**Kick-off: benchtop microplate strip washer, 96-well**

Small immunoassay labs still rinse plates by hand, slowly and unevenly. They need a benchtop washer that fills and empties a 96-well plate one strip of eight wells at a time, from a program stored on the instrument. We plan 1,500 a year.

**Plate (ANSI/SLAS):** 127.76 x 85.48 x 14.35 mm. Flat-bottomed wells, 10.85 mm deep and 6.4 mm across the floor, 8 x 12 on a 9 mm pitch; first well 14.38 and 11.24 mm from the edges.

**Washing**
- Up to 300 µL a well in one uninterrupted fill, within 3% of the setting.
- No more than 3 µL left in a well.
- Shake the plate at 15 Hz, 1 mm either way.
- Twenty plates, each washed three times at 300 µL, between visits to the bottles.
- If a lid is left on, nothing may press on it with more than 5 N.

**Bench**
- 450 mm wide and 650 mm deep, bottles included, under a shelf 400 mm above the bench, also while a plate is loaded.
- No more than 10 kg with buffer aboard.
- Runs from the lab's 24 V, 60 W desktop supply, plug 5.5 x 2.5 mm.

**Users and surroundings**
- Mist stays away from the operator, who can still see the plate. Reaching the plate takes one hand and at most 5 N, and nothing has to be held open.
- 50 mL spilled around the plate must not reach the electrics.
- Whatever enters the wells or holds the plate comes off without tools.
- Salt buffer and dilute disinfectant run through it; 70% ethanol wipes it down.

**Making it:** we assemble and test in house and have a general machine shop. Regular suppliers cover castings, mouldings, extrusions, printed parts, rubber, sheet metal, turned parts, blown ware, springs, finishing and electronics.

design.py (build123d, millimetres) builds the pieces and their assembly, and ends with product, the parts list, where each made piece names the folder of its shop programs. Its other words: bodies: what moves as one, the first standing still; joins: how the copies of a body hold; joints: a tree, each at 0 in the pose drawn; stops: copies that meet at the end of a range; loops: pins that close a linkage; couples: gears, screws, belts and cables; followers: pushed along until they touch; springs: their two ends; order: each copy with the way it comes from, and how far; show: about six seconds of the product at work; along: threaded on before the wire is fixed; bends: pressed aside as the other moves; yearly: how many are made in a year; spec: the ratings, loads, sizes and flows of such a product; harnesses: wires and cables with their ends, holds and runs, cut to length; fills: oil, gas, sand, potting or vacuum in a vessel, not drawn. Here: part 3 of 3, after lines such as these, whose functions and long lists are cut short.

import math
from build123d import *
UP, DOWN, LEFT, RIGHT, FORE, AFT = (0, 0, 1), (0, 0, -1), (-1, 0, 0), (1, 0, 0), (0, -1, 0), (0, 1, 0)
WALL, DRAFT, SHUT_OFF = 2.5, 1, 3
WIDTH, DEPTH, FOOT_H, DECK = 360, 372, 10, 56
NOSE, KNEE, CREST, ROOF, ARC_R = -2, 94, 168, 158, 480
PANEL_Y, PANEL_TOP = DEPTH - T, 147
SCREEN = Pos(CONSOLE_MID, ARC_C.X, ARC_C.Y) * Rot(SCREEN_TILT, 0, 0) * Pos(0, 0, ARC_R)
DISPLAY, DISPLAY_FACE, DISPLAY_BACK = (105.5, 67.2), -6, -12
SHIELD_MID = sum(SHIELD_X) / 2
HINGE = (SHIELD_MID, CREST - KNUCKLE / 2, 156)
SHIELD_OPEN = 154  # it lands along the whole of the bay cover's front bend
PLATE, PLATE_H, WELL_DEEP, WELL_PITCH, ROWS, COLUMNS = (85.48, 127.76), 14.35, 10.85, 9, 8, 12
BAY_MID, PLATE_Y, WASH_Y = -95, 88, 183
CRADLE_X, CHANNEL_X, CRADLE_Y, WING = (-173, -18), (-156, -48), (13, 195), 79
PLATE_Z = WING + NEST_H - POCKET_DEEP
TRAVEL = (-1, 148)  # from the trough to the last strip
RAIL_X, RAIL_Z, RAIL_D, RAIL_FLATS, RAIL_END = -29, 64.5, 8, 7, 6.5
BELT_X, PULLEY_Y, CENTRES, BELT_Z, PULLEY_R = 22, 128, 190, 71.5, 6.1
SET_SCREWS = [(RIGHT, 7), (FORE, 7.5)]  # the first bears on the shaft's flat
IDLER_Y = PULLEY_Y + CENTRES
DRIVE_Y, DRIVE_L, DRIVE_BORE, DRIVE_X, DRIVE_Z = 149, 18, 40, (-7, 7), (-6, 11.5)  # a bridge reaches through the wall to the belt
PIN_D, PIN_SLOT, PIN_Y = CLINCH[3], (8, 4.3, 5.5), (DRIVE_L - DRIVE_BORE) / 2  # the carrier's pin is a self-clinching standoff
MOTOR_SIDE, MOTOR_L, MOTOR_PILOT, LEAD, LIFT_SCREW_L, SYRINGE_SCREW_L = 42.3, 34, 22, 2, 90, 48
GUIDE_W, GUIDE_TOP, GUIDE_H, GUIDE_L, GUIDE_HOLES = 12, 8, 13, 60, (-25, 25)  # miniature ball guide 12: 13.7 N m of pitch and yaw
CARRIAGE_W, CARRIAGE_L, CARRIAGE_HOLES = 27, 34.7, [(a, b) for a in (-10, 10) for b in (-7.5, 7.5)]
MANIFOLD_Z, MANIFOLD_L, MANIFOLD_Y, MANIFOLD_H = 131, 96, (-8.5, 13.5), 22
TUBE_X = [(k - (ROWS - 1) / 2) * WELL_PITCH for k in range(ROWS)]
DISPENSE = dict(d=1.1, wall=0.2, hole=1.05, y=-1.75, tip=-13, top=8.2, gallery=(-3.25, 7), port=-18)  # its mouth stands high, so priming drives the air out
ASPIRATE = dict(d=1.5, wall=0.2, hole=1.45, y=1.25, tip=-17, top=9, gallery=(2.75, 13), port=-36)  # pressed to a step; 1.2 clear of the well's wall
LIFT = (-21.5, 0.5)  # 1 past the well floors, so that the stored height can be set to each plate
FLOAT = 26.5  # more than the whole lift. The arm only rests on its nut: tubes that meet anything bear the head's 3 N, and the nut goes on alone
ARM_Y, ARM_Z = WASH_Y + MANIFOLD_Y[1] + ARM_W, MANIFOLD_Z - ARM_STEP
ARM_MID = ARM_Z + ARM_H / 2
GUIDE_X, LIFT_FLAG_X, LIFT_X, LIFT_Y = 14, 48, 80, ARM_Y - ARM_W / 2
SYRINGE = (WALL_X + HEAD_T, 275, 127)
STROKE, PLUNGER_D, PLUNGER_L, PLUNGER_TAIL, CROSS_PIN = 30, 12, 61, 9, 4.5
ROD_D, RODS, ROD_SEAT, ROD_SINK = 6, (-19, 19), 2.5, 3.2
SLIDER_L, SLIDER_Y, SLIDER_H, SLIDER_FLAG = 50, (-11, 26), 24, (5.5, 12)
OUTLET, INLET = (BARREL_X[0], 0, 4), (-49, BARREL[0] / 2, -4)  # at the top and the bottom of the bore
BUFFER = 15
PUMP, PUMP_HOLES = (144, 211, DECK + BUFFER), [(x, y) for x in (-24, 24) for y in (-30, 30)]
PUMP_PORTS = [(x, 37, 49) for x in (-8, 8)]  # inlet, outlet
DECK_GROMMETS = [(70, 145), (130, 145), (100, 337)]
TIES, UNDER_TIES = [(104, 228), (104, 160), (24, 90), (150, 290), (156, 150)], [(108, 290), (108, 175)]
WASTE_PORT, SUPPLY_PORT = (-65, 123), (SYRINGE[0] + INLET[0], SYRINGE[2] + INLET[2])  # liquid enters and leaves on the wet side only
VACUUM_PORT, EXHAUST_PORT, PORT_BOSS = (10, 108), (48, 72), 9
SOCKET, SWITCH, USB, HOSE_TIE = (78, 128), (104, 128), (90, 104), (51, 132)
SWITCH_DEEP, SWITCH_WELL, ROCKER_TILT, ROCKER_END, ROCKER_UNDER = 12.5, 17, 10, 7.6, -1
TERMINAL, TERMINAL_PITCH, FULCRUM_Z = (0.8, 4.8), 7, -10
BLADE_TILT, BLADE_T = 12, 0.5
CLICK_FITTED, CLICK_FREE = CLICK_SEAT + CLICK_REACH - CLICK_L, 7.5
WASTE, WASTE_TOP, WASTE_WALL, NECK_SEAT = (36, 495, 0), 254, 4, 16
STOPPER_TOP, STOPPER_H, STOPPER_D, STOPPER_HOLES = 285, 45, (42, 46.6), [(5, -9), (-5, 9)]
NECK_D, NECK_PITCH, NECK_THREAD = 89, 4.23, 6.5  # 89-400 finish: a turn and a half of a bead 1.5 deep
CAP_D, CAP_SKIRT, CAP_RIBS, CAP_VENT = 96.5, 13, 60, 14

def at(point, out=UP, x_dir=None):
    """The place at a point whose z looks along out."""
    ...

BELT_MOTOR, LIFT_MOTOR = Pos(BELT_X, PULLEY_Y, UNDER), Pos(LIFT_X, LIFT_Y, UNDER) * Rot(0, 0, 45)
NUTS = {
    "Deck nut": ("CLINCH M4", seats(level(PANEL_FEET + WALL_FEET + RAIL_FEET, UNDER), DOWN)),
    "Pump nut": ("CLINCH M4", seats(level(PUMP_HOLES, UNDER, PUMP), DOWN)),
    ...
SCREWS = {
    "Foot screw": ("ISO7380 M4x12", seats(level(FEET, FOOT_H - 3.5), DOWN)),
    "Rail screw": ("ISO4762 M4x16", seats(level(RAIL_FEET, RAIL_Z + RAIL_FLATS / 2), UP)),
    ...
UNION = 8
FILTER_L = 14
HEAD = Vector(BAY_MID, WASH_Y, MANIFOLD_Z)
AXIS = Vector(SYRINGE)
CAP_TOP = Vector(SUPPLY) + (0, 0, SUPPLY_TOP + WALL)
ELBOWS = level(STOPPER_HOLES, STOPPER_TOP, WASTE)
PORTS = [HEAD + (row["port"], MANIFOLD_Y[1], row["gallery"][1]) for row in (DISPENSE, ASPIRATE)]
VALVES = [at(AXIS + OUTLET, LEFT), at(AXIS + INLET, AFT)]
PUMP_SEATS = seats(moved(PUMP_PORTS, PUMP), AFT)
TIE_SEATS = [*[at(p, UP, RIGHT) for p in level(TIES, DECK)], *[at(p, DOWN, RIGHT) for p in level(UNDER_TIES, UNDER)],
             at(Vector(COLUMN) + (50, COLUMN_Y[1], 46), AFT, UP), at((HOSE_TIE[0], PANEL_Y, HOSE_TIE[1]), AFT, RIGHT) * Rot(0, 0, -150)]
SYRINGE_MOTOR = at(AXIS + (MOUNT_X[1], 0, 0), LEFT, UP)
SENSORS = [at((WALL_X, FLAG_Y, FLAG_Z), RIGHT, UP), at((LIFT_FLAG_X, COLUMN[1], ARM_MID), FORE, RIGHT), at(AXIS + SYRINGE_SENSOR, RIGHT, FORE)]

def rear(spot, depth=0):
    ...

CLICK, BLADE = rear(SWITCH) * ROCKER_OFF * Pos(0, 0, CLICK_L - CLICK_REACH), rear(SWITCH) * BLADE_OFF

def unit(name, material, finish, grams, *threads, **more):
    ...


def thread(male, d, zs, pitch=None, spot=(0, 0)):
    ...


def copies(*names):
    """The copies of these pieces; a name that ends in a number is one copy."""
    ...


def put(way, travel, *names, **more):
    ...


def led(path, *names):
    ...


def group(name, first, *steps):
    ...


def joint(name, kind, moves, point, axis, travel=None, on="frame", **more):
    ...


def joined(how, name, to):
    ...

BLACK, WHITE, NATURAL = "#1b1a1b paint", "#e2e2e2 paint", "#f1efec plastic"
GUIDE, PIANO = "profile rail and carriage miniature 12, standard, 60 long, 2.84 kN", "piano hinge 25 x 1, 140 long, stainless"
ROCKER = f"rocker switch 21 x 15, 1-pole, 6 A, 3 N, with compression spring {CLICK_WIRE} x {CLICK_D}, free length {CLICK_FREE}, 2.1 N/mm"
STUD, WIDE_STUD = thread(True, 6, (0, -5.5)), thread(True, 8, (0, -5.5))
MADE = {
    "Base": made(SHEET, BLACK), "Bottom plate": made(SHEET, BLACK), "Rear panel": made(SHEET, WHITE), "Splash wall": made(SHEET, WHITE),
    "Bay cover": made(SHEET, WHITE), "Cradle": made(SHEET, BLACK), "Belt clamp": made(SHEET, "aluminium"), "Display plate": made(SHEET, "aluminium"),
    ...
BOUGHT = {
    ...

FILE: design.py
    "Lead nut": unit("flanged lead nut Tr8 x 2", "brass", "brass", 14, thread(False, 8, (-5, 10), LEAD)),
    "Pulley": unit("timing pulley GT2, 20 teeth, bore 5", "aluminium", "aluminium", 6,
                   *[{**thread(False, 3, (0, 0)), "from": [8 * x, 8 * y, -8], "to": [2.5 * x, 2.5 * y, -8]} for (x, y, _), _ in SET_SCREWS]),
    "Belt": unit("timing belt GT2, 6 wide, endless, 420 long", "rubber", "black rubber", 3, flexible=True),
    "Idler": unit("idler pulley GT2, 20 teeth, on ball bearings, bore 5", "aluminium", "aluminium", 5),
    "Guide rail": unit(GUIDE, "stainless steel", "ground steel", 39),
    "Guide carriage": unit(GUIDE, "stainless steel", "ground steel", 34, *[thread(False, 3, (GUIDE_H, GUIDE_H - 3.5), spot=spot) for spot in CARRIAGE_HOLES]),
    "Home sensor": unit("slotted optical sensor 5 mm with leads, 3.3 V 0.05 W", "PC", "black plastic", 2),
    "Gallery plug": unit("push-in channel plug 5.6 x 8, head 6.5, EPDM", "rubber EPDM", "black rubber", 0.3),
    "Gallery screw": unit("blanking plug M6, hexagon socket, PVDF", "PVDF", NATURAL, 0.7, STUD),
    "Dispense fitting": unit("hose union with clamping nut M6, for 5 x 3, PVDF, 16 bar", "PVDF", NATURAL, 1.4, STUD),
    "Aspirate fitting": unit("hose barb M8, bore 5, PP", "PP", NATURAL, 0.9, WIDE_STUD),
    "Pump fitting": unit("hose barb M8, bore 5, with sealing bead, PP", "PP", NATURAL, 0.9, WIDE_STUD),
    "Outlet check valve": unit("check valve M6 to union with clamping nut 5 x 3, PVDF and EPDM, 16 bar, opens at 0.2 bar", "PVDF", NATURAL, 2.2, STUD),
    "Inlet check valve": unit("check valve barb 3 to M6, PP and EPDM, opens at 0.02 bar", "PP", NATURAL, 1.3, STUD),
    "Vacuum pump": unit("diaphragm vacuum pump 24 V 12 W, 12 L/min, -0.6 bar", "PPS", "dark grey plastic", 420,
                        *[{**thread(False, 8, (0, 0)), "from": [x, y, z], "to": [x, y - 7, z]} for x, y, z in PUMP_PORTS]),
    "Pump buffer": unit("rubber buffer mount 15 x 15 M4, stud and tapped hole", "rubber", "black rubber", 8, thread(True, 4, (0, -8)), thread(False, 4, (BUFFER, BUFFER - 7))),
    "Pump filter": unit("hydrophobic disc filter 50, M8 with sealing bead to barb 5", "PP", NATURAL, 12, WIDE_STUD),
    "Pump silencer": unit("silencer M8, porous PE", "HDPE", NATURAL, 2, WIDE_STUD),
    "Pump bulkhead": unit("bulkhead M10x1, barb 5 to female M8, PP", "PP", NATURAL, 2, thread(True, 10, (0, -7), 1), thread(False, 8, (PORT_BOSS, 2))),
    "Deck grommet": unit("rubber grommet for a 20 mm hole, 20 x 15, 2 mm panel", "rubber", "black rubber", 2, flexible=True),
    "Tie mount": unit("self-adhesive cable tie mount 13 x 13", "PA6", NATURAL, 0.5),
    "Waste bulkhead": unit("bulkhead union M10x1, barbs 5, PP", "PP", NATURAL, 1.8, thread(True, 10, (0, -7), 1)),
    "Supply bulkhead": unit("bulkhead union M10x1, barbs 3, PP", "PP", NATURAL, 1.3, thread(True, 10, (0, -7), 1)),
    "Bulkhead nut": unit("panel nut M10x1", "PA6", NATURAL, 0.3, thread(False, 10, (0, -3), 1)),
    "DC socket": unit("DC panel socket 5.5 x 2.5, M12, 24 V 5 A", "brass", "nickel", 6, thread(True, 12, (0, -10), 1)),
    "DC socket nut": unit("panel nut M12x1", "brass", "nickel", 2, thread(False, 12, (0, -4), 1)),
    "USB socket": unit("USB-B panel socket M20 with its screened lead", "PA6", "black plastic", 8, thread(True, 20, (0, -10), 1)),
    "USB socket nut": unit("panel nut M20x1", "PA6", "black plastic", 1, thread(False, 20, (0, -4), 1)),
    "Power switch": unit(ROCKER, "PA66", "black plastic", 2.5), "Power rocker": unit(ROCKER, "PA66", "black plastic", 0.8),
    "Switch plunger": unit(ROCKER, "PA66", NATURAL, 0.03), "Contact blade": unit(ROCKER, "brass", "silver", 0.3), "Switch spring": unit(ROCKER, "spring steel", "steel", 0.07),
    "Elbow": unit("stem elbow 7.5 to barb 5, PP", "PP", NATURAL, 2.2),
    "Luer bulkhead": unit("female luer bulkhead 1/4-28 to barb 3, PP", "PP", NATURAL, 1, thread(True, 6.35, (0, -9), 0.907)),
    "Luer nut": unit("panel nut 1/4-28, PP", "PP", NATURAL, 0.2, thread(False, 6.35, (-WALL, -WALL - 3), 0.907)),
    "Luer connector": unit("male luer lock to barb 3, PP", "PP", NATURAL, 0.6),
    "Inlet filter": unit("inlet filter with barb 3, PP", "PP", NATURAL, 1),
}
STANDARD = {"Bezel insert": "INSERT M3x4", "Console insert": "INSERT M4x6", "Carrier pin": "STANDOFF M3x8", "Idler clip": "DIN6799 4",
            "Pulley set screw": "ISO4026 M3x5", "Plunger O-ring": "ORING 12x2", "Port O-ring": "ORING 6x1", "Board standoff": "STANDOFF M3x10",
            "Aspirate O-ring": "ORING 8x1", "Cover rest": "STANDOFF M3x10", "Glide stud": "STUD M4x16", "Glide lock nut": "ISO4032 M4",
            "Column dowel": "ISO2338 3x12", "Manifold dowel": "ISO2338 3x12", "Plunger pin": "ISO2338 3x20", "Syringe flag": "ISO2338 3x20",
            **{name: standard for name, (standard, _) in (SCREWS | NUTS).items()}}
LOCKED = ("Pulley set screw", "Idler screw", "Clamp screw", "Cradle screw", "Rail screw", "Belt motor screw", "Lift motor screw", "Arm screw",
          "Lift flag screw", "Syringe nut screw", "Syringe motor screw", "Rod screw", "Pump screw")  # on what turns or shakes

NORMAL = Plane(SCREEN).z_dir
FIRST_STRIP = WASH_Y - PLATE_Y - (COLUMNS - 1) / 2 * WELL_PITCH
EMPTYING = PLATE_Z + PLATE_H - WELL_DEEP + 0.1 - MANIFOLD_Z - ASPIRATE["tip"]  # the lift with the long tubes 0.1 over the well floors
DOSE = ROWS * 300 / (math.pi * PLUNGER_D**2 / 4)  # the plunger's stroke for 300 uL a well
NUT_TRAVEL = (LIFT[0] - FLOAT, LIFT[1])
TURNS = 360 / LEAD  # degrees a mm
BELT_TURNS, CAP_TURN = 360 / 40, 360 * NECK_THREAD / NECK_PITCH

DRIVE, SHIELD = copies("Drive block", "Belt clamp", "Clamp screw"), copies("Mist shield", "Moving leaf", "Nut strip", "Shield screw", "Bumper")
*TIE_MOUNTS, COLUMN_TIE, PANEL_TIE = copies("Tie mount")

ORDER = [
    {"put": ["Base-1"]},
    put(DOWN, 60, "Deck nut"), led([(0, 0, -12), (-30, 0, 0), (0, 0, -50)], "Pump nut", "Board standoff"),
    led([(0, 0, 8), (40, 0, 0), (0, 0, -40)], "Foot nut-1", "Foot nut-2"), led([(0, 0, 8), (-40, 0, 0), (0, 0, -40)], "Foot nut-3", "Foot nut-4"),
    led([(50, 0, 0), (0, 0, -50)], "Side nut"),
    put(UP, 10, "Deck grommet"), put(UP, 10, *TIE_MOUNTS[:len(TIES)], "Glide strip", "Rail spacer"), put(DOWN, 60, *TIE_MOUNTS[len(TIES):]),
    put(DOWN, 80, "Belt motor", "Belt motor shaft"), put(UP, 20, "Belt motor screw"),
    group("wall", ["Splash wall"], put(LEFT, 10, "Wall nut"), put(RIGHT, 20, "Home sensor-1"), put(RIGHT, 20, "Carrier sensor screw")),
    put(UP, 30, "Wall gasket"), put(UP, 30, "@wall"), put(UP, 100, "Wall screw"),
    group("rail", ["Rail"], put(FORE, 170, "Drive block")), led([(0, 0, 7.5), (-40, 0, 0), (0, 0, 90)], "@rail"), put(UP, 90, "Rail screw"),
    put(UP, 90, "Pulley"), put(RIGHT, 10, "Pulley set screw-1"), put(FORE, 10, "Pulley set screw-2"),
    put(UP, 100, "Idler post"), put(DOWN, 60, "Idler screw"), put(UP, 90, "Idler"), put(LEFT, 12, "Idler clip"),
    {"put": ["Belt-1"], "in_place": "wound"},  # laid over the pulleys with the post loose, which is then drawn back in its slot
    led([(6, 0, 0), (0, 0, 90)], "Belt clamp"), led([(24, 0, 0), (0, 0, 90)], "Clamp screw"),
    put(DOWN, 150, "Lift motor", "Lift lead screw"), put(UP, 20, "Lift motor screw"),
    group("column", ["Lift column"], put(DOWN, 20, "Column dowel"), put(FORE, 20, "Guide rail", "Guide carriage"), put(FORE, 20, "Guide screw-1"),
          put(FORE, 20, "Guide screw-2", aside={"Guide carriage-1": [0, 0, LIFT[0]]}), put(FORE, 20, "Home sensor-2"), put(FORE, 20, "Lift sensor screw"),
          put(AFT, 10, COLUMN_TIE)),
    put(UP, 100, "@column"), put(DOWN, 60, "Column screw"), put(LEFT, 200, "Wall side screw"),
    group("arm", ["Lift arm"], put(FORE, 20, "Manifold dowel"), put(DOWN, 20, "Lead nut-1"), put(DOWN, 30, "Lift nut screw")),
    put(UP, 60, "@arm"), put(FORE, 200, "Arm screw", "Lift flag screw"),
    group("syringe", ["Motor mount"], put(LEFT, 20, "Guide rod"), put(RIGHT, 20, "Rod screw-3", "Rod screw-4"),
          put(RIGHT, 60, "Syringe motor", "Syringe lead screw"), put(LEFT, 100, "Syringe motor screw"),
          group("slider", ["Syringe slider"], put(RIGHT, 20, "Lead nut-2"), put(RIGHT, 20, "Syringe nut screw"), put(DOWN, 20, "Syringe flag"),
                put(LEFT, 20, "Plunger"), put(FORE, 30, "Plunger pin")), put(LEFT, 70, "@slider"),
          group("head", ["Syringe head"], put(RIGHT, 20, "Home sensor-3"), put(RIGHT, 20, "Syringe sensor screw")),
          put(LEFT, 70, "@head"), put(LEFT, 70, "Rod screw-1", "Rod screw-2")),
    led([(50, 0, 0), (0, 0, 110)], "@syringe"), put(DOWN, 60, "Syringe screw"), put(LEFT, 60, "Seal gland"),
    group("barrel", ["Syringe barrel"], put(RIGHT, 20, "Plunger O-ring"), put(LEFT, 10, "Port O-ring-4"), put(LEFT, 20, "Outlet check valve"),
          put(AFT, 10, "Port O-ring-5"), put(AFT, 20, "Inlet check valve")), put(LEFT, 60, "@barrel"), put(LEFT, 70, "Barrel screw"),
    put(UP, 20, "Pump buffer"), group("pump", ["Vacuum pump"], put(AFT, 10, "Pump fitting")), put(UP, 90, "@pump"), put(UP, 90, "Pump screw"),
    group("panel", ["Rear panel"], put(FORE, 10, "Panel nut"), put(AFT, 30, "Waste bulkhead", "Supply bulkhead", "Pump bulkhead", "DC socket", "USB socket"),
          put(AFT, 30, "Power switch", "Power rocker", "Switch spring", "Switch plunger", "Contact blade"),
          put(AFT, 10, PANEL_TIE), put(FORE, 30, "Bulkhead nut", "DC socket nut", "USB socket nut")),
    put(AFT, 40, "@panel"), put(UP, 110, "Panel screw"),
    put(UP, 20, "Main board"), put(UP, 20, "Board screw"),
    group("carrier", ["Cradle"], put(UP, 20, "Glide stud", "Carrier pin"), put(DOWN, 30, "Saddle", "Glide lock nut"), put(DOWN, 30, "Glide foot"), put(UP, 20, "Cradle screw")),
    put(UP, 30, "@carrier"),
    group("manifold", ["Manifold"], put(DOWN, 30, "Dispense tube", "Aspirate tube"), put(LEFT, 10, "Gallery plug-1", "Port O-ring-2"), put(LEFT, 10, "Gallery screw-1"),
          put(RIGHT, 10, "Gallery plug-2", "Port O-ring-3"), put(RIGHT, 10, "Gallery screw-2"),
          put(AFT, 10, "Port O-ring-1", "Aspirate O-ring"), put(AFT, 10, "Dispense fitting", "Aspirate fitting")),
    put(FORE, 40, "@manifold"), put(AFT, 30, "Manifold thumb screw"),
    group("console", ["Console cover"], put(DOWN, 10, "Console insert"),
          group("bezel", ["Bezel"], put(-NORMAL, 10, "Bezel insert")), put(NORMAL, 20, "@bezel"),
          put(-NORMAL, 20, "Display gasket"), put(-NORMAL, 20, "Touchscreen"), put(-NORMAL, 20, "Display plate"), put(-NORMAL, 20, "Display screw")),
    put(DOWN, 20, "Bottom plate"), put(DOWN, 20, "Foot"), put(DOWN, 20, "Foot screw"),
    put(UP, 110, "@console"), put(DOWN, 60, "Console screw"), put(AFT, 20, "Console rear screw"), put(AFT, 20, "Pump filter", "Pump silencer"),
    group("cover", ["Bay cover"], put(AFT, 10, "Hinge nut"), put(LEFT, 20, "Cover rest")),
    put(UP, 140, "@cover"), put(LEFT, 20, "Cover thumb screw-1", "Cover thumb screw-2"), put(AFT, 20, "Cover thumb screw-3"),
    group("nest", ["Plate nest"], put(UP, 10, "Plate pad")), led([(0, 0, 6), (0, -200, 0)], "@nest"), put(UP, 80, "Microplate"),
    group("shield", ["Mist shield"], put(DOWN, 10, "Bumper"), led([(0, -3, 0), (0, 0, -110)], "Nut strip"), put(AFT, 10, "Fixed leaf", "Moving leaf"),
          put(AFT, 12, "Shield screw", aside={"Fixed leaf-1": [0, 0, 20]})),
    put(UP, 110, "@shield"), put(FORE, 200, "Hinge screw", aside={copy: [0, 0, 110] for copy in SHIELD}),
    put(AFT, 100, "Waste bottle"), group("stopper", ["Stopper"], put(UP, 40, "Elbow"), put(DOWN, 20, "Down tube")), put(UP, 100, "@stopper"),
    put(RIGHT, 150, "Supply bottle"),
    group("cap", ["Supply cap"], put(UP, 20, "Luer bulkhead"), put(DOWN, 20, "Luer nut"), put(DOWN, 10, "Dip tube"), put(DOWN, 10, "Inlet filter")),
    put(UP, 220, "@cap"), put(UP, 10, "Luer connector"),
]


def end(on, by, place, **more):
    """An end that leaves a unit along the z of a place."""
    return {"on": on, "by": by, "at": list(place.position), "out": list(Plane(place).z_dir), **more}


def socket(ref, **more):
    return {"board": "Main board-1", "ref": ref, **more}

def tie(k):
    seat = Plane(TIE_SEATS[k - 1])
    return {"tie": f"Tie mount-{k}", "at": list(seat.origin + seat.z_dir * 6.5), "along": list(seat.y_dir)}


def through(k, way):
    return [[*DECK_GROMMETS[k - 1], DECK - 1 + way * dz] for dz in (-9, 9)]


def coils(axis, motor, plug, amps=0.9):
    return [[f"{axis}_{net}", f"{motor}.{k}", f"{plug}.{k}", f"AWG24 {colour}", amps]
            for k, (net, colour) in enumerate((("B2", "black"), ("B1", "green"), ("A1", "red"), ("A2", "blue")), 1)]


def leads(unit, plug, *nets, amps=0.02):
    return [[net, f"{unit}.{k}", f"{plug}.{k}", f"AWG26 {colour}", amps] for k, (net, colour) in enumerate(nets, 1)]


def sensor(axis, plug):
    return leads(axis, plug, ("+3V3", "red"), (f"{axis}_HOME", "white"), ("GND", "black"))


def hose(name, d, bore, first, last, length, *way, kind="clear silicone hose", **more):
    return {"name": name, "ends": {"a": first, "b": last}, "runs": [["a", length, *way, "b"]],
            "cables": [{"kind": f"{kind} {d}x{bore}", "d": d, "from": "a", "to": "b"}], **more}


def tail(on, place, length):
    return end(on, "fitting", place * Pos(0, 0, length))


WIRED, PIPED = "Board screw-4", "Manifold thumb screw-2"
SENSOR_LEAD, MOTOR_LEAD, INWARD = at((12.5, 0, 1.5), RIGHT), at((MOTOR_SIDE / 2, 0, 6 - MOTOR_L), RIGHT), Rot(180, 0, 0)
WIRING = [
    {"name": "Rear loom", "after": WIRED,
     "ends": {"dc": end("DC socket-1", "solder", rear(SOCKET, 14) * INWARD, pitch=5, row=list(UP)),
              "switch": end("Power switch-1", "spade 4.8", rear((SWITCH[0] + TERMINAL_PITCH / 2, SWITCH[1]), 13) * INWARD, pitch=TERMINAL_PITCH, row=list(RIGHT)),
              "motor": end("Syringe motor-1", "JST PH 4", SYRINGE_MOTOR * Rot(0, 0, 180) * MOTOR_LEAD, row=list(AFT)), "power": socket("J1"), "S": socket("J4")},
     "holds": {"rear": {"at": [*DECK_GROMMETS[2], 72], "along": list(DOWN)}, "t1": tie(6), "t2": tie(7)},
     "runs": [["dc", 75, "rear"], ["switch", 70, "rear"], ["motor", 80, "rear"], ["rear", 80, through(3, -1)[1], "t1", 116, "t2"],
              ["t2", 130, *through(1, 1), "power"], ["t2", 105, *through(2, 1), "S"]],
     "wires": [["DC+", "dc.1", "switch.1", "AWG22 red", 1.7], ["VIN", "switch.2", "power.1", "AWG22 red", 1.7], ["GND", "dc.2", "power.2", "AWG22 black", 1.7],
               *coils("S", "motor", "S", 0.51)]},
    {"name": "USB lead", "after": WIRED,  # above the deck, away from the motors' wires; the screen joins the shell and pin 4
     "ends": {"usb": end("USB socket-1", "lead", rear(USB, 14) * INWARD), "data": socket("J10")}, "holds": {"t1": tie(4), "t2": tie(5)},
     "runs": [["usb", 110, [125, 332, 92], "t1", 141, "t2", 125, [160, 85, 93], "data"]],
     "cables": [{"kind": "screened USB cable with twisted pair", "d": 3.5, "from": "usb", "to": "data",
                 "cores": [[*core, 0.02] for core in (("VBUS", "1", "1", "red"), ("USB_DM", "2", "3", "white"),  # USB-B: contact 2 is D-, 3 is D+
                                                      ("USB_DP", "3", "2", "green"), ("GND", "4", "4", "black"))]}]},
    *[{"name": f"{name} leads", "after": WIRED, "ends": {"motor": end(f"{name}-1", "lead", place * MOTOR_LEAD), axis: socket(ref, keyed="label")},
       "runs": [["motor", length, *through(1, 1), axis]], "wires": coils(axis, "motor", axis, amps)}
      for name, place, axis, ref, length, amps in (("Belt motor", BELT_MOTOR, "Y", "J2", 105, 0.9), ("Lift motor", LIFT_MOTOR * Rot(0, 0, 180), "Z", "J3", 135, 0.33))],
    {"name": "Sensor loom", "after": WIRED,
     "ends": {"Z": end("Home sensor-2", "lead", SENSORS[1] * SENSOR_LEAD), "S": end("Home sensor-3", "lead", SENSORS[2] * SENSOR_LEAD),
              "z": socket("J7", keyed="label"), "s": socket("J8", keyed="label")},
     "holds": {"t0": tie(8), "t1": tie(1), "t2": tie(2)},
     "runs": [["Z", 140, [104, 218, 110], [104, 185, 72], "t2"], ["S", 65, "t0", 85, "t1", 70, "t2"], ["t2", 110, "z"], ["t2", 125, "s"]], "wires": sensor("Z", "z") + sensor("S", "s")},
    {"name": "Carrier sensor leads", "after": WIRED, "ends": {"Y": end("Home sensor-1", "lead", SENSORS[0] * SENSOR_LEAD), "y": socket("J6")},
     "holds": {"t": tie(3)}, "runs": [["Y", 85, [8, 115, 105], "t", 55, "y"]], "wires": sensor("Y", "y")},
    {"name": "Pump leads", "after": WIRED, "ends": {"pump": end("Vacuum pump-1", "lead", Pos(PUMP) * at((0, -44, 22), FORE)), "p": socket("J5")},
     "runs": [["pump", 70, "p"]], "wires": leads("pump", "p", ("+24V", "red"), ("PUMP-", "black"), amps=0.5)},
    {"name": "Display cable", "after": WIRED,
     "ends": {"lcd": end("Touchscreen-1", "JST XH 4", SCREEN * Pos(0, 0, DISPLAY_FACE - 13) * INWARD, row=list(RIGHT)), "d": socket("J9")},
     "runs": [["d", 200, [75, 55, 92], [85, 85, 88], "lcd"]], "wires": leads("lcd", "d", ("+5V", "red"), ("LCD_TX", "yellow"), ("LCD_RX", "white"), ("GND", "black"), amps=0.25)},
]
HOSES = [
    # The pressure line bears the syringe's stall, 120 N on 113 mm2 = 10.6 bar, which its driver detects; 9x5 silicone collapses at 1.2 bar or more
    hose("Dispense hose", 5, 3, tail("Outlet check valve-1", VALVES[0], 12 + UNION), tail("Dispense fitting-1", at(PORTS[0], AFT), 4 + UNION), 90,
         kind="clear 14 bar PU hose", after=PIPED),
    hose("Inlet hose", 6, 3, tail("Inlet check valve-1", VALVES[1], 12), tail("Supply bulkhead-1", rear(SUPPLY_PORT) * INWARD, 7), 61, after=PIPED),
    hose("Aspirate hose", 9, 5, tail("Aspirate fitting-1", at(PORTS[1], AFT), 4), tail("Waste bulkhead-1", rear(WASTE_PORT) * INWARD, 7), 182,
         after=PIPED),  # short enough to hang clear of the plate that passes under it
    hose("Pump hose", 9, 5, tail("Pump fitting-1", PUMP_SEATS[0], 4), tail("Pump bulkhead-1", rear(VACUUM_PORT) * INWARD, 7), 235, [75, 313, 118], after=PIPED),
    hose("Exhaust hose", 9, 5, tail("Pump fitting-2", PUMP_SEATS[1], 4), tail("Pump bulkhead-2", rear(EXHAUST_PORT) * INWARD, 7), 175, [100, 314, 92], after=PIPED),
    hose("Waste hose", 9, 5, tail("Waste bulkhead-1", rear(WASTE_PORT), 3), tail("Elbow-2", Pos(ELBOWS[1]) * at((0, 0, 7.5), LEFT), 7), 280, [-50, 470, 170], [-49, 500, 249]),
    hose("Vacuum hose", 9, 5, tail("Pump filter-1", rear(VACUUM_PORT, -PORT_BOSS), FILTER_L), tail("Elbow-1", Pos(ELBOWS[0]) * at((0, 0, 7.5), LEFT), 7), 300,
         [-42, 465, 170], [-42, 484, 245]),
    hose("Supply hose", 6, 3, tail("Supply bulkhead-1", rear(SUPPLY_PORT), 3), tail("Luer connector-1", Pos(CAP_TOP), 18), 200, [-40, 408, 100], [-12, 385, 78], [28, 376, 98], "t", 240,
         [70, 405, 215], [109, 445, 263], holds={"t": tie(9)}),
]


def act(name, joint, move, grip, point, hold, by, curve, source="worked"):
    return {"act": name, "joint": joint, "from": move[0], "to": move[1], "grip": grip, "at": list(point), "hold": hold, "by": by, "curve": curve, "source": source}


def flow(medium, bar, first, last, bore):
    return {"of": medium, "bar": bar, "in": list(first), "out": list(last), "bore": bore}


FINGER, FRONT_EDGE = (SHIELD_MID, NOSE - 4, DECK + 1), (SHIELD_MID - 55, NOSE + WALL / 2, DECK + 6)
USUAL = "usual value, not measured"
SPEC = {
    # 24 V comes from an outside adapter
    "volts": 24, "watts": 40, "grams": 9000, "range_c": [15, 40], "meets": ["water", "ethanol"],
    "mates": [["Plate nest-1", "SBS nest"], ["Microplate-1", "SBS plate"], ["Microplate-1", "wells 96"], ["Manifold-1", "pitch 9"], ["Luer bulkhead-1", "luer female"]],
    "wetted": copies("Supply bottle", "Dip tube", "Syringe barrel", "Plunger", "Manifold", "Dispense tube", "Aspirate tube", "Stopper", "Waste bottle",
                     "Inlet filter", "Luer bulkhead", "Luer connector", "Supply bulkhead", "Inlet check valve", "Outlet check valve", "Plunger O-ring", "Port O-ring",
                     "Aspirate O-ring", "Gallery plug", "Gallery screw", "Dispense fitting", "Aspirate fitting", "Waste bulkhead", "Elbow-2", "Down tube", "Plate nest"),
    "work": [{"drive": "belt motor", "by": "motor", "out": "carrier", "travel": TRAVEL[1] - TRAVEL[0], "newtons": 5, "rated": 180},
             {"drive": "lift motor", "by": "motor", "out": "lift", "travel": LIFT[1] - LIFT[0], "newtons": 10, "rated": 60},  # its shunts limit it to 0.33 A: 70 N, 4.6 N m on the guide at the top stop
             {"drive": "syringe motor", "by": "motor", "out": "plunger", "travel": STROKE, "newtons": 25, "rated": 100}],  # its shunts limit it to 0.51 A: 120 N
    "loads": [{"in": "Syringe barrel-1", "bar": 10.6}, {"on": "Touchscreen-1", "newtons": 10, "way": list(-NORMAL)}],
    "flows": [flow("water", 0.5, PORTS[0] + (0, 9, 0), HEAD + (TUBE_X[-1], DISPENSE["y"], DISPENSE["tip"] + 1), 0.5),
              flow("water", 0.4, HEAD + (TUBE_X[-1], ASPIRATE["y"], ASPIRATE["tip"] + 1), PORTS[1] + (0, 13, 0), 1),  # a vacuum of 0.4 bar
              flow("water", 1.5, AXIS + INLET + (0, 17, 0), AXIS + OUTLET - (19, 0, 0), 1.5)],
    "acts": [
        act("screw cap", "cap", (CAP_TURN, 0), "Supply cap-1", CAP_TOP + (CAP_D / 2, 0, -8), "Supply bottle-1", [["Supply cap-1", "Supply bottle-1"]],
            [[CAP_TURN, 30], [30, 60], [0, 1500]], USUAL),
        act("luer slip", "luer", (8, 0), "Luer connector-1", CAP_TOP + (5, 0, 12), "Supply cap-1", [["Luer connector-1", "Luer bulkhead-1"]], [[8, 0], [0.5, 1], [0, 25]], USUAL),
        act("push cap", "stopper", (20, 0), "Stopper-1", (WASTE[0] + 22, WASTE[1], STOPPER_TOP - 10), "Waste bottle-1", [["Stopper-1", "Waste bottle-1"]],
            [[20, -0.8], [12, 0], [6, 12], [0, 45]]),
        act("switch on", "switch", (0, 2 * ROCKER_TILT), "Power rocker-1", (SWITCH[0] - 6, PANEL_Y + 4.5, SWITCH[1]), "Base-1", ["Switch spring-1", ["Switch plunger-1", "Contact blade-1"]],
            [[0, 3], [7, 2.4], [10, 0.7], [13, -0.7], [20, -1.2]]),
        act("open the shield", "shield", (0, SHIELD_OPEN), "Mist shield-1", FINGER, "Base-1", ["weight"], [[0, 0.9], [20, 1], [110, 0], [SHIELD_OPEN, -0.6]]),
        act("plate in nest", "plate", (20, 0), "Microplate-1", (BAY_MID + PLATE[0] / 2 - 2, PLATE_Y, PLATE_Z + 8), "Plate nest-1", [["Microplate-1", pad] for pad in copies("Plate pad")],
            [[20, -0.45], [2.1, -0.45], [1.5, 3], [0, 4]]),
        act("shut the shield", "shield", (SHIELD_OPEN, 0), "Mist shield-1", FRONT_EDGE, "Base-1", ["weight"], [[SHIELD_OPEN, 0.6], [110, 0], [20, -1], [0, -0.9]]),
    ],
}
product = {
    "name": "Benchtop microplate strip washer, 96-well",
    "yearly": 1500,
    "pieces": {**{name: {"folder": name.lower().replace(" ", "_"), **entry} for name, entry in MADE.items()}, **BOUGHT,
               **{name: {"bought": standard, **({"thread lock": "nylon patch"} if name in LOCKED else {})} for name, standard in STANDARD.items()}},
    "bodies": {
        "frame": ["Base-1"],
        "pulley": copies("Belt motor shaft", "Pulley", "Pulley set screw"), "idler": ["Idler-1"],
        "drive": DRIVE,
        "carrier": copies("Cradle", "Saddle", "Glide foot", "Glide stud", "Glide lock nut", "Cradle screw", "Carrier pin", "Plate nest", "Plate pad"),
        "plate": ["Microplate-1"],
        "lift screw": ["Lift lead screw-1"], "lift nut": ["Lead nut-1"],
        "head": copies("Lift arm", "Guide carriage", "Arm screw", "Lift nut screw", "Lift flag screw", "Manifold dowel", "Manifold", "Dispense tube", "Aspirate tube",
                       "Gallery plug", "Gallery screw", "Dispense fitting", "Aspirate fitting", "Aspirate O-ring", *copies("Port O-ring")[:3], "Manifold thumb screw"),
        "syringe screw": ["Syringe lead screw-1"],
        "plunger": copies("Syringe slider", "Lead nut-2", "Syringe nut screw", "Syringe flag", "Plunger", "Plunger pin"),
        "shield": SHIELD,
        "rocker": ["Power rocker-1", "Switch spring-1"], "switch plunger": ["Switch plunger-1"], "blade": ["Contact blade-1"],
        "cap": copies("Supply cap", "Luer bulkhead", "Luer nut", "Dip tube", "Inlet filter"), "luer": ["Luer connector-1"],
        "stopper": copies("Stopper", "Elbow", "Down tube"),
    },
    "joins": [
        *[pair for name in ("Deck nut", "Pump nut", "Foot nut", "Side nut", "Board standoff") for pair in joined("press", name, "Base-1")],
        *joined("press", "Wall nut", "Splash wall-1"), *joined("press", "Panel nut", "Rear panel-1"), *joined("press", "Hinge nut", "Bay cover-1"),
        *joined("press", "Cover rest", "Bay cover-1"), *joined("press", "Glide stud", "Cradle-1"),
        ["Carrier pin-1", "Cradle-1", "press"],  # all of these are clinched: the sheet flows into their undercut
        *joined("press", "Bezel insert", "Bezel-1"), *joined("press", "Console insert", "Console cover-1"),  # knurled and melted in
        *joined("press", "Bumper", "Mist shield-1"), *joined("press", "Elbow", "Stopper-1"), *joined("press", "Gallery plug", "Manifold-1"),
        ["Dip tube-1", "Luer bulkhead-1", "press"], ["Dip tube-1", "Inlet filter-1", "press"],  # stretched over barbs
        *joined("press", "Dispense tube", "Manifold-1"), *joined("press", "Aspirate tube", "Manifold-1"),  # to height, in a jig
        *joined("press", "Column dowel", "Lift column-1"), *joined("press", "Manifold dowel", "Lift arm-1"), ["Down tube-1", "Stopper-1", "press"],
        ["Plunger pin-1", "Syringe slider-1", "press"], ["Syringe flag-1", "Syringe slider-1", "press"],
        *[[mount, "Base-1", "glue"] for mount in TIE_MOUNTS], [COLUMN_TIE, "Lift column-1", "glue"], [PANEL_TIE, "Rear panel-1", "glue"], ["Glide strip-1", "Base-1", "glue"],
        ["Display gasket-1", "Bezel-1", "glue"], ["Display gasket-1", "Touchscreen-1", "glue"],  # mounts, strip and gasket by adhesive tape
        *joined("snap", "Deck grommet", "Base-1"), *joined("snap", "Plate pad", "Plate nest-1"), ["Power switch-1", "Rear panel-1", "snap"],
        ["Plate nest-1", "Cradle-1", "rests"],
    ],
    "joints": [
        joint("belt motor", "hinge", "pulley", (BELT_X, PULLEY_Y, BELT_Z), DOWN, [mm * BELT_TURNS for mm in TRAVEL]),
        joint("idler", "hinge", "idler", (BELT_X, IDLER_Y, BELT_Z), DOWN),
        joint("drive", "slide", "drive", (RAIL_X, DRIVE_Y, RAIL_Z), AFT, TRAVEL),
        joint("carrier", "slide", "carrier", (RAIL_X, PLATE_Y, RAIL_Z), AFT, TRAVEL, lifts_off=True),
        joint("plate", "slide", "plate", (BAY_MID, PLATE_Y, PLATE_Z), UP, (0, 280), "carrier", loose=True, after={"shield": SHIELD_OPEN}),
        joint("lift motor", "hinge", "lift screw", (LIFT_X, LIFT_Y, DECK), DOWN, [mm * TURNS for mm in NUT_TRAVEL]),
        joint("lift nut", "slide", "lift nut", (LIFT_X, LIFT_Y, ARM_Z), UP, NUT_TRAVEL),
        joint("lift", "slide", "head", (GUIDE_X, ARM_Y, ARM_MID), UP, LIFT),
        joint("syringe motor", "hinge", "syringe screw", SYRINGE, LEFT, (0, STROKE * TURNS)),
        joint("plunger", "slide", "plunger", AXIS + (SLIDER_L / 2, RODS[1], 0), RIGHT, (0, STROKE)),
        joint("shield", "hinge", "shield", HINGE, LEFT, (0, SHIELD_OPEN), holds_by="hand"),
        joint("switch", "hinge", "rocker", (SWITCH[0], PANEL_Y, SWITCH[1]), UP, (0, 2 * ROCKER_TILT), holds_by=["Switch plunger-1", "Contact blade-1"]),
        joint("switch plunger", "slide", "switch plunger", CLICK.position, Plane(CLICK).z_dir, (0, 0.5), "rocker"),
        joint("blade", "hinge", "blade", BLADE.position, DOWN, (0, 2 * BLADE_TILT)),
        joint("cap", "screw", "cap", CAP_TOP, UP, (0, CAP_TURN), pitch=NECK_PITCH, comes_out=True, after={"luer": 20}),
        joint("luer", "slide", "luer", CAP_TOP, UP, (0, 20), loose=True),  # its collar also locks by half a turn
        joint("stopper", "slide", "stopper", (*WASTE[:2], WASTE_TOP), UP, (0, 20), loose=True, holds_by=["Stopper-1", "Waste bottle-1"]),
    ],
    "stops": [{"joint": name, "at": value, "between": pair} for name, value, *pair in (
        ("carrier", TRAVEL[0], "Saddle-1", "Rail screw-1"), ("carrier", TRAVEL[1], "Saddle-2", "Rail screw-2"),
        ("lift", LIFT[0], "Guide carriage-1", "Lift column-1"), ("lift", LIFT[1], "Guide carriage-1", "Lift column-1"),
        ("plunger", 0, "Syringe slider-1", "Syringe head-1"), ("plunger", STROKE, "Syringe slider-1", "Motor mount-1"),
        ("shield", 0, "Bumper-1", "Base-1"), ("shield", SHIELD_OPEN, "Mist shield-1", "Bay cover-1"),
        ("switch", 0, "Power rocker-1", "Power switch-1"), ("switch", 2 * ROCKER_TILT, "Power rocker-1", "Power switch-1"),
        ("blade", 0, "Contact blade-1", "Power switch-1"), ("blade", 2 * BLADE_TILT, "Contact blade-1", "Power switch-1"))],
    "couples": [
        {"follows": "idler", "drive": "belt motor", "between": ["Idler-1", "Pulley-1"], "belt": "Belt-1"},
        {"follows": "drive", "drive": "belt motor", "ratio": 1 / BELT_TURNS, "between": ["Drive block-1", "Pulley-1"], "belt": "Belt-1"},  # clamped to one run
        {"follows": "lift nut", "drive": "lift motor", "ratio": 1 / TURNS, "between": ["Lead nut-1", "Lift lead screw-1"]},
        {"follows": "plunger", "drive": "syringe motor", "ratio": 1 / TURNS, "between": ["Lead nut-2", "Syringe lead screw-1"]},
    ],
    "followers": [{"joint": "lift", "between": ["Lift arm-1", "Lead nut-1"], "toward": -1},
                  {"joint": "switch plunger", "between": ["Switch plunger-1", "Contact blade-1"], "toward": -1},
                  {"joint": "blade", "between": ["Contact blade-1", "Switch plunger-1"], "toward": 1}],  # it tips as the plunger crosses its fulcrum
    "springs": [{"copy": "Switch spring-1", "from": ["switch plunger", list(CLICK.position)], "to": ["rocker", list((CLICK * Pos(0, 0, CLICK_FITTED)).position)]}],
    "loops": [{"between": ["drive", "carrier"], "type": "slot", "at": [RAIL_X, DRIVE_Y + PIN_Y, WING - 6], "axis": list(UP), "along": list(RIGHT)}],
    "bends": [["Stopper-1", "Waste bottle-1"], ["Plunger O-ring-1", "Plunger-1"], *[[pad, "Microplate-1"] for pad in copies("Plate pad")]],  # squeezed all round
    "order": ORDER,
    "harnesses": WIRING + HOSES,
    "show": [
        {"move": {"shield": SHIELD_OPEN}, "seconds": 0.8},
        {"move": {"belt motor": FIRST_STRIP * BELT_TURNS, "syringe motor": DOSE * TURNS}, "seconds": 1},
        {"move": {"lift motor": EMPTYING * TURNS}, "seconds": 0.6}, {"move": {"lift motor": -10 * TURNS}, "seconds": 0.4},
        {"move": {"syringe motor": 0}, "seconds": 0.6}, {"move": {"lift motor": 0}, "seconds": 0.3},
        {"move": {"belt motor": (FIRST_STRIP + 7 * WELL_PITCH) * BELT_TURNS}, "seconds": 0.6},
        {"move": {"lift motor": EMPTYING * TURNS}, "seconds": 0.5}, {"move": {"lift motor": 0}, "seconds": 0.5},
        {"move": {"belt motor": 0}, "seconds": 0.8}, {"move": {"shield": 0}, "seconds": 0.7},
    ],
    "fills": [{"in": "Supply bottle-1", "of": "water", "litres": 2}],
    "spec": SPEC,
}
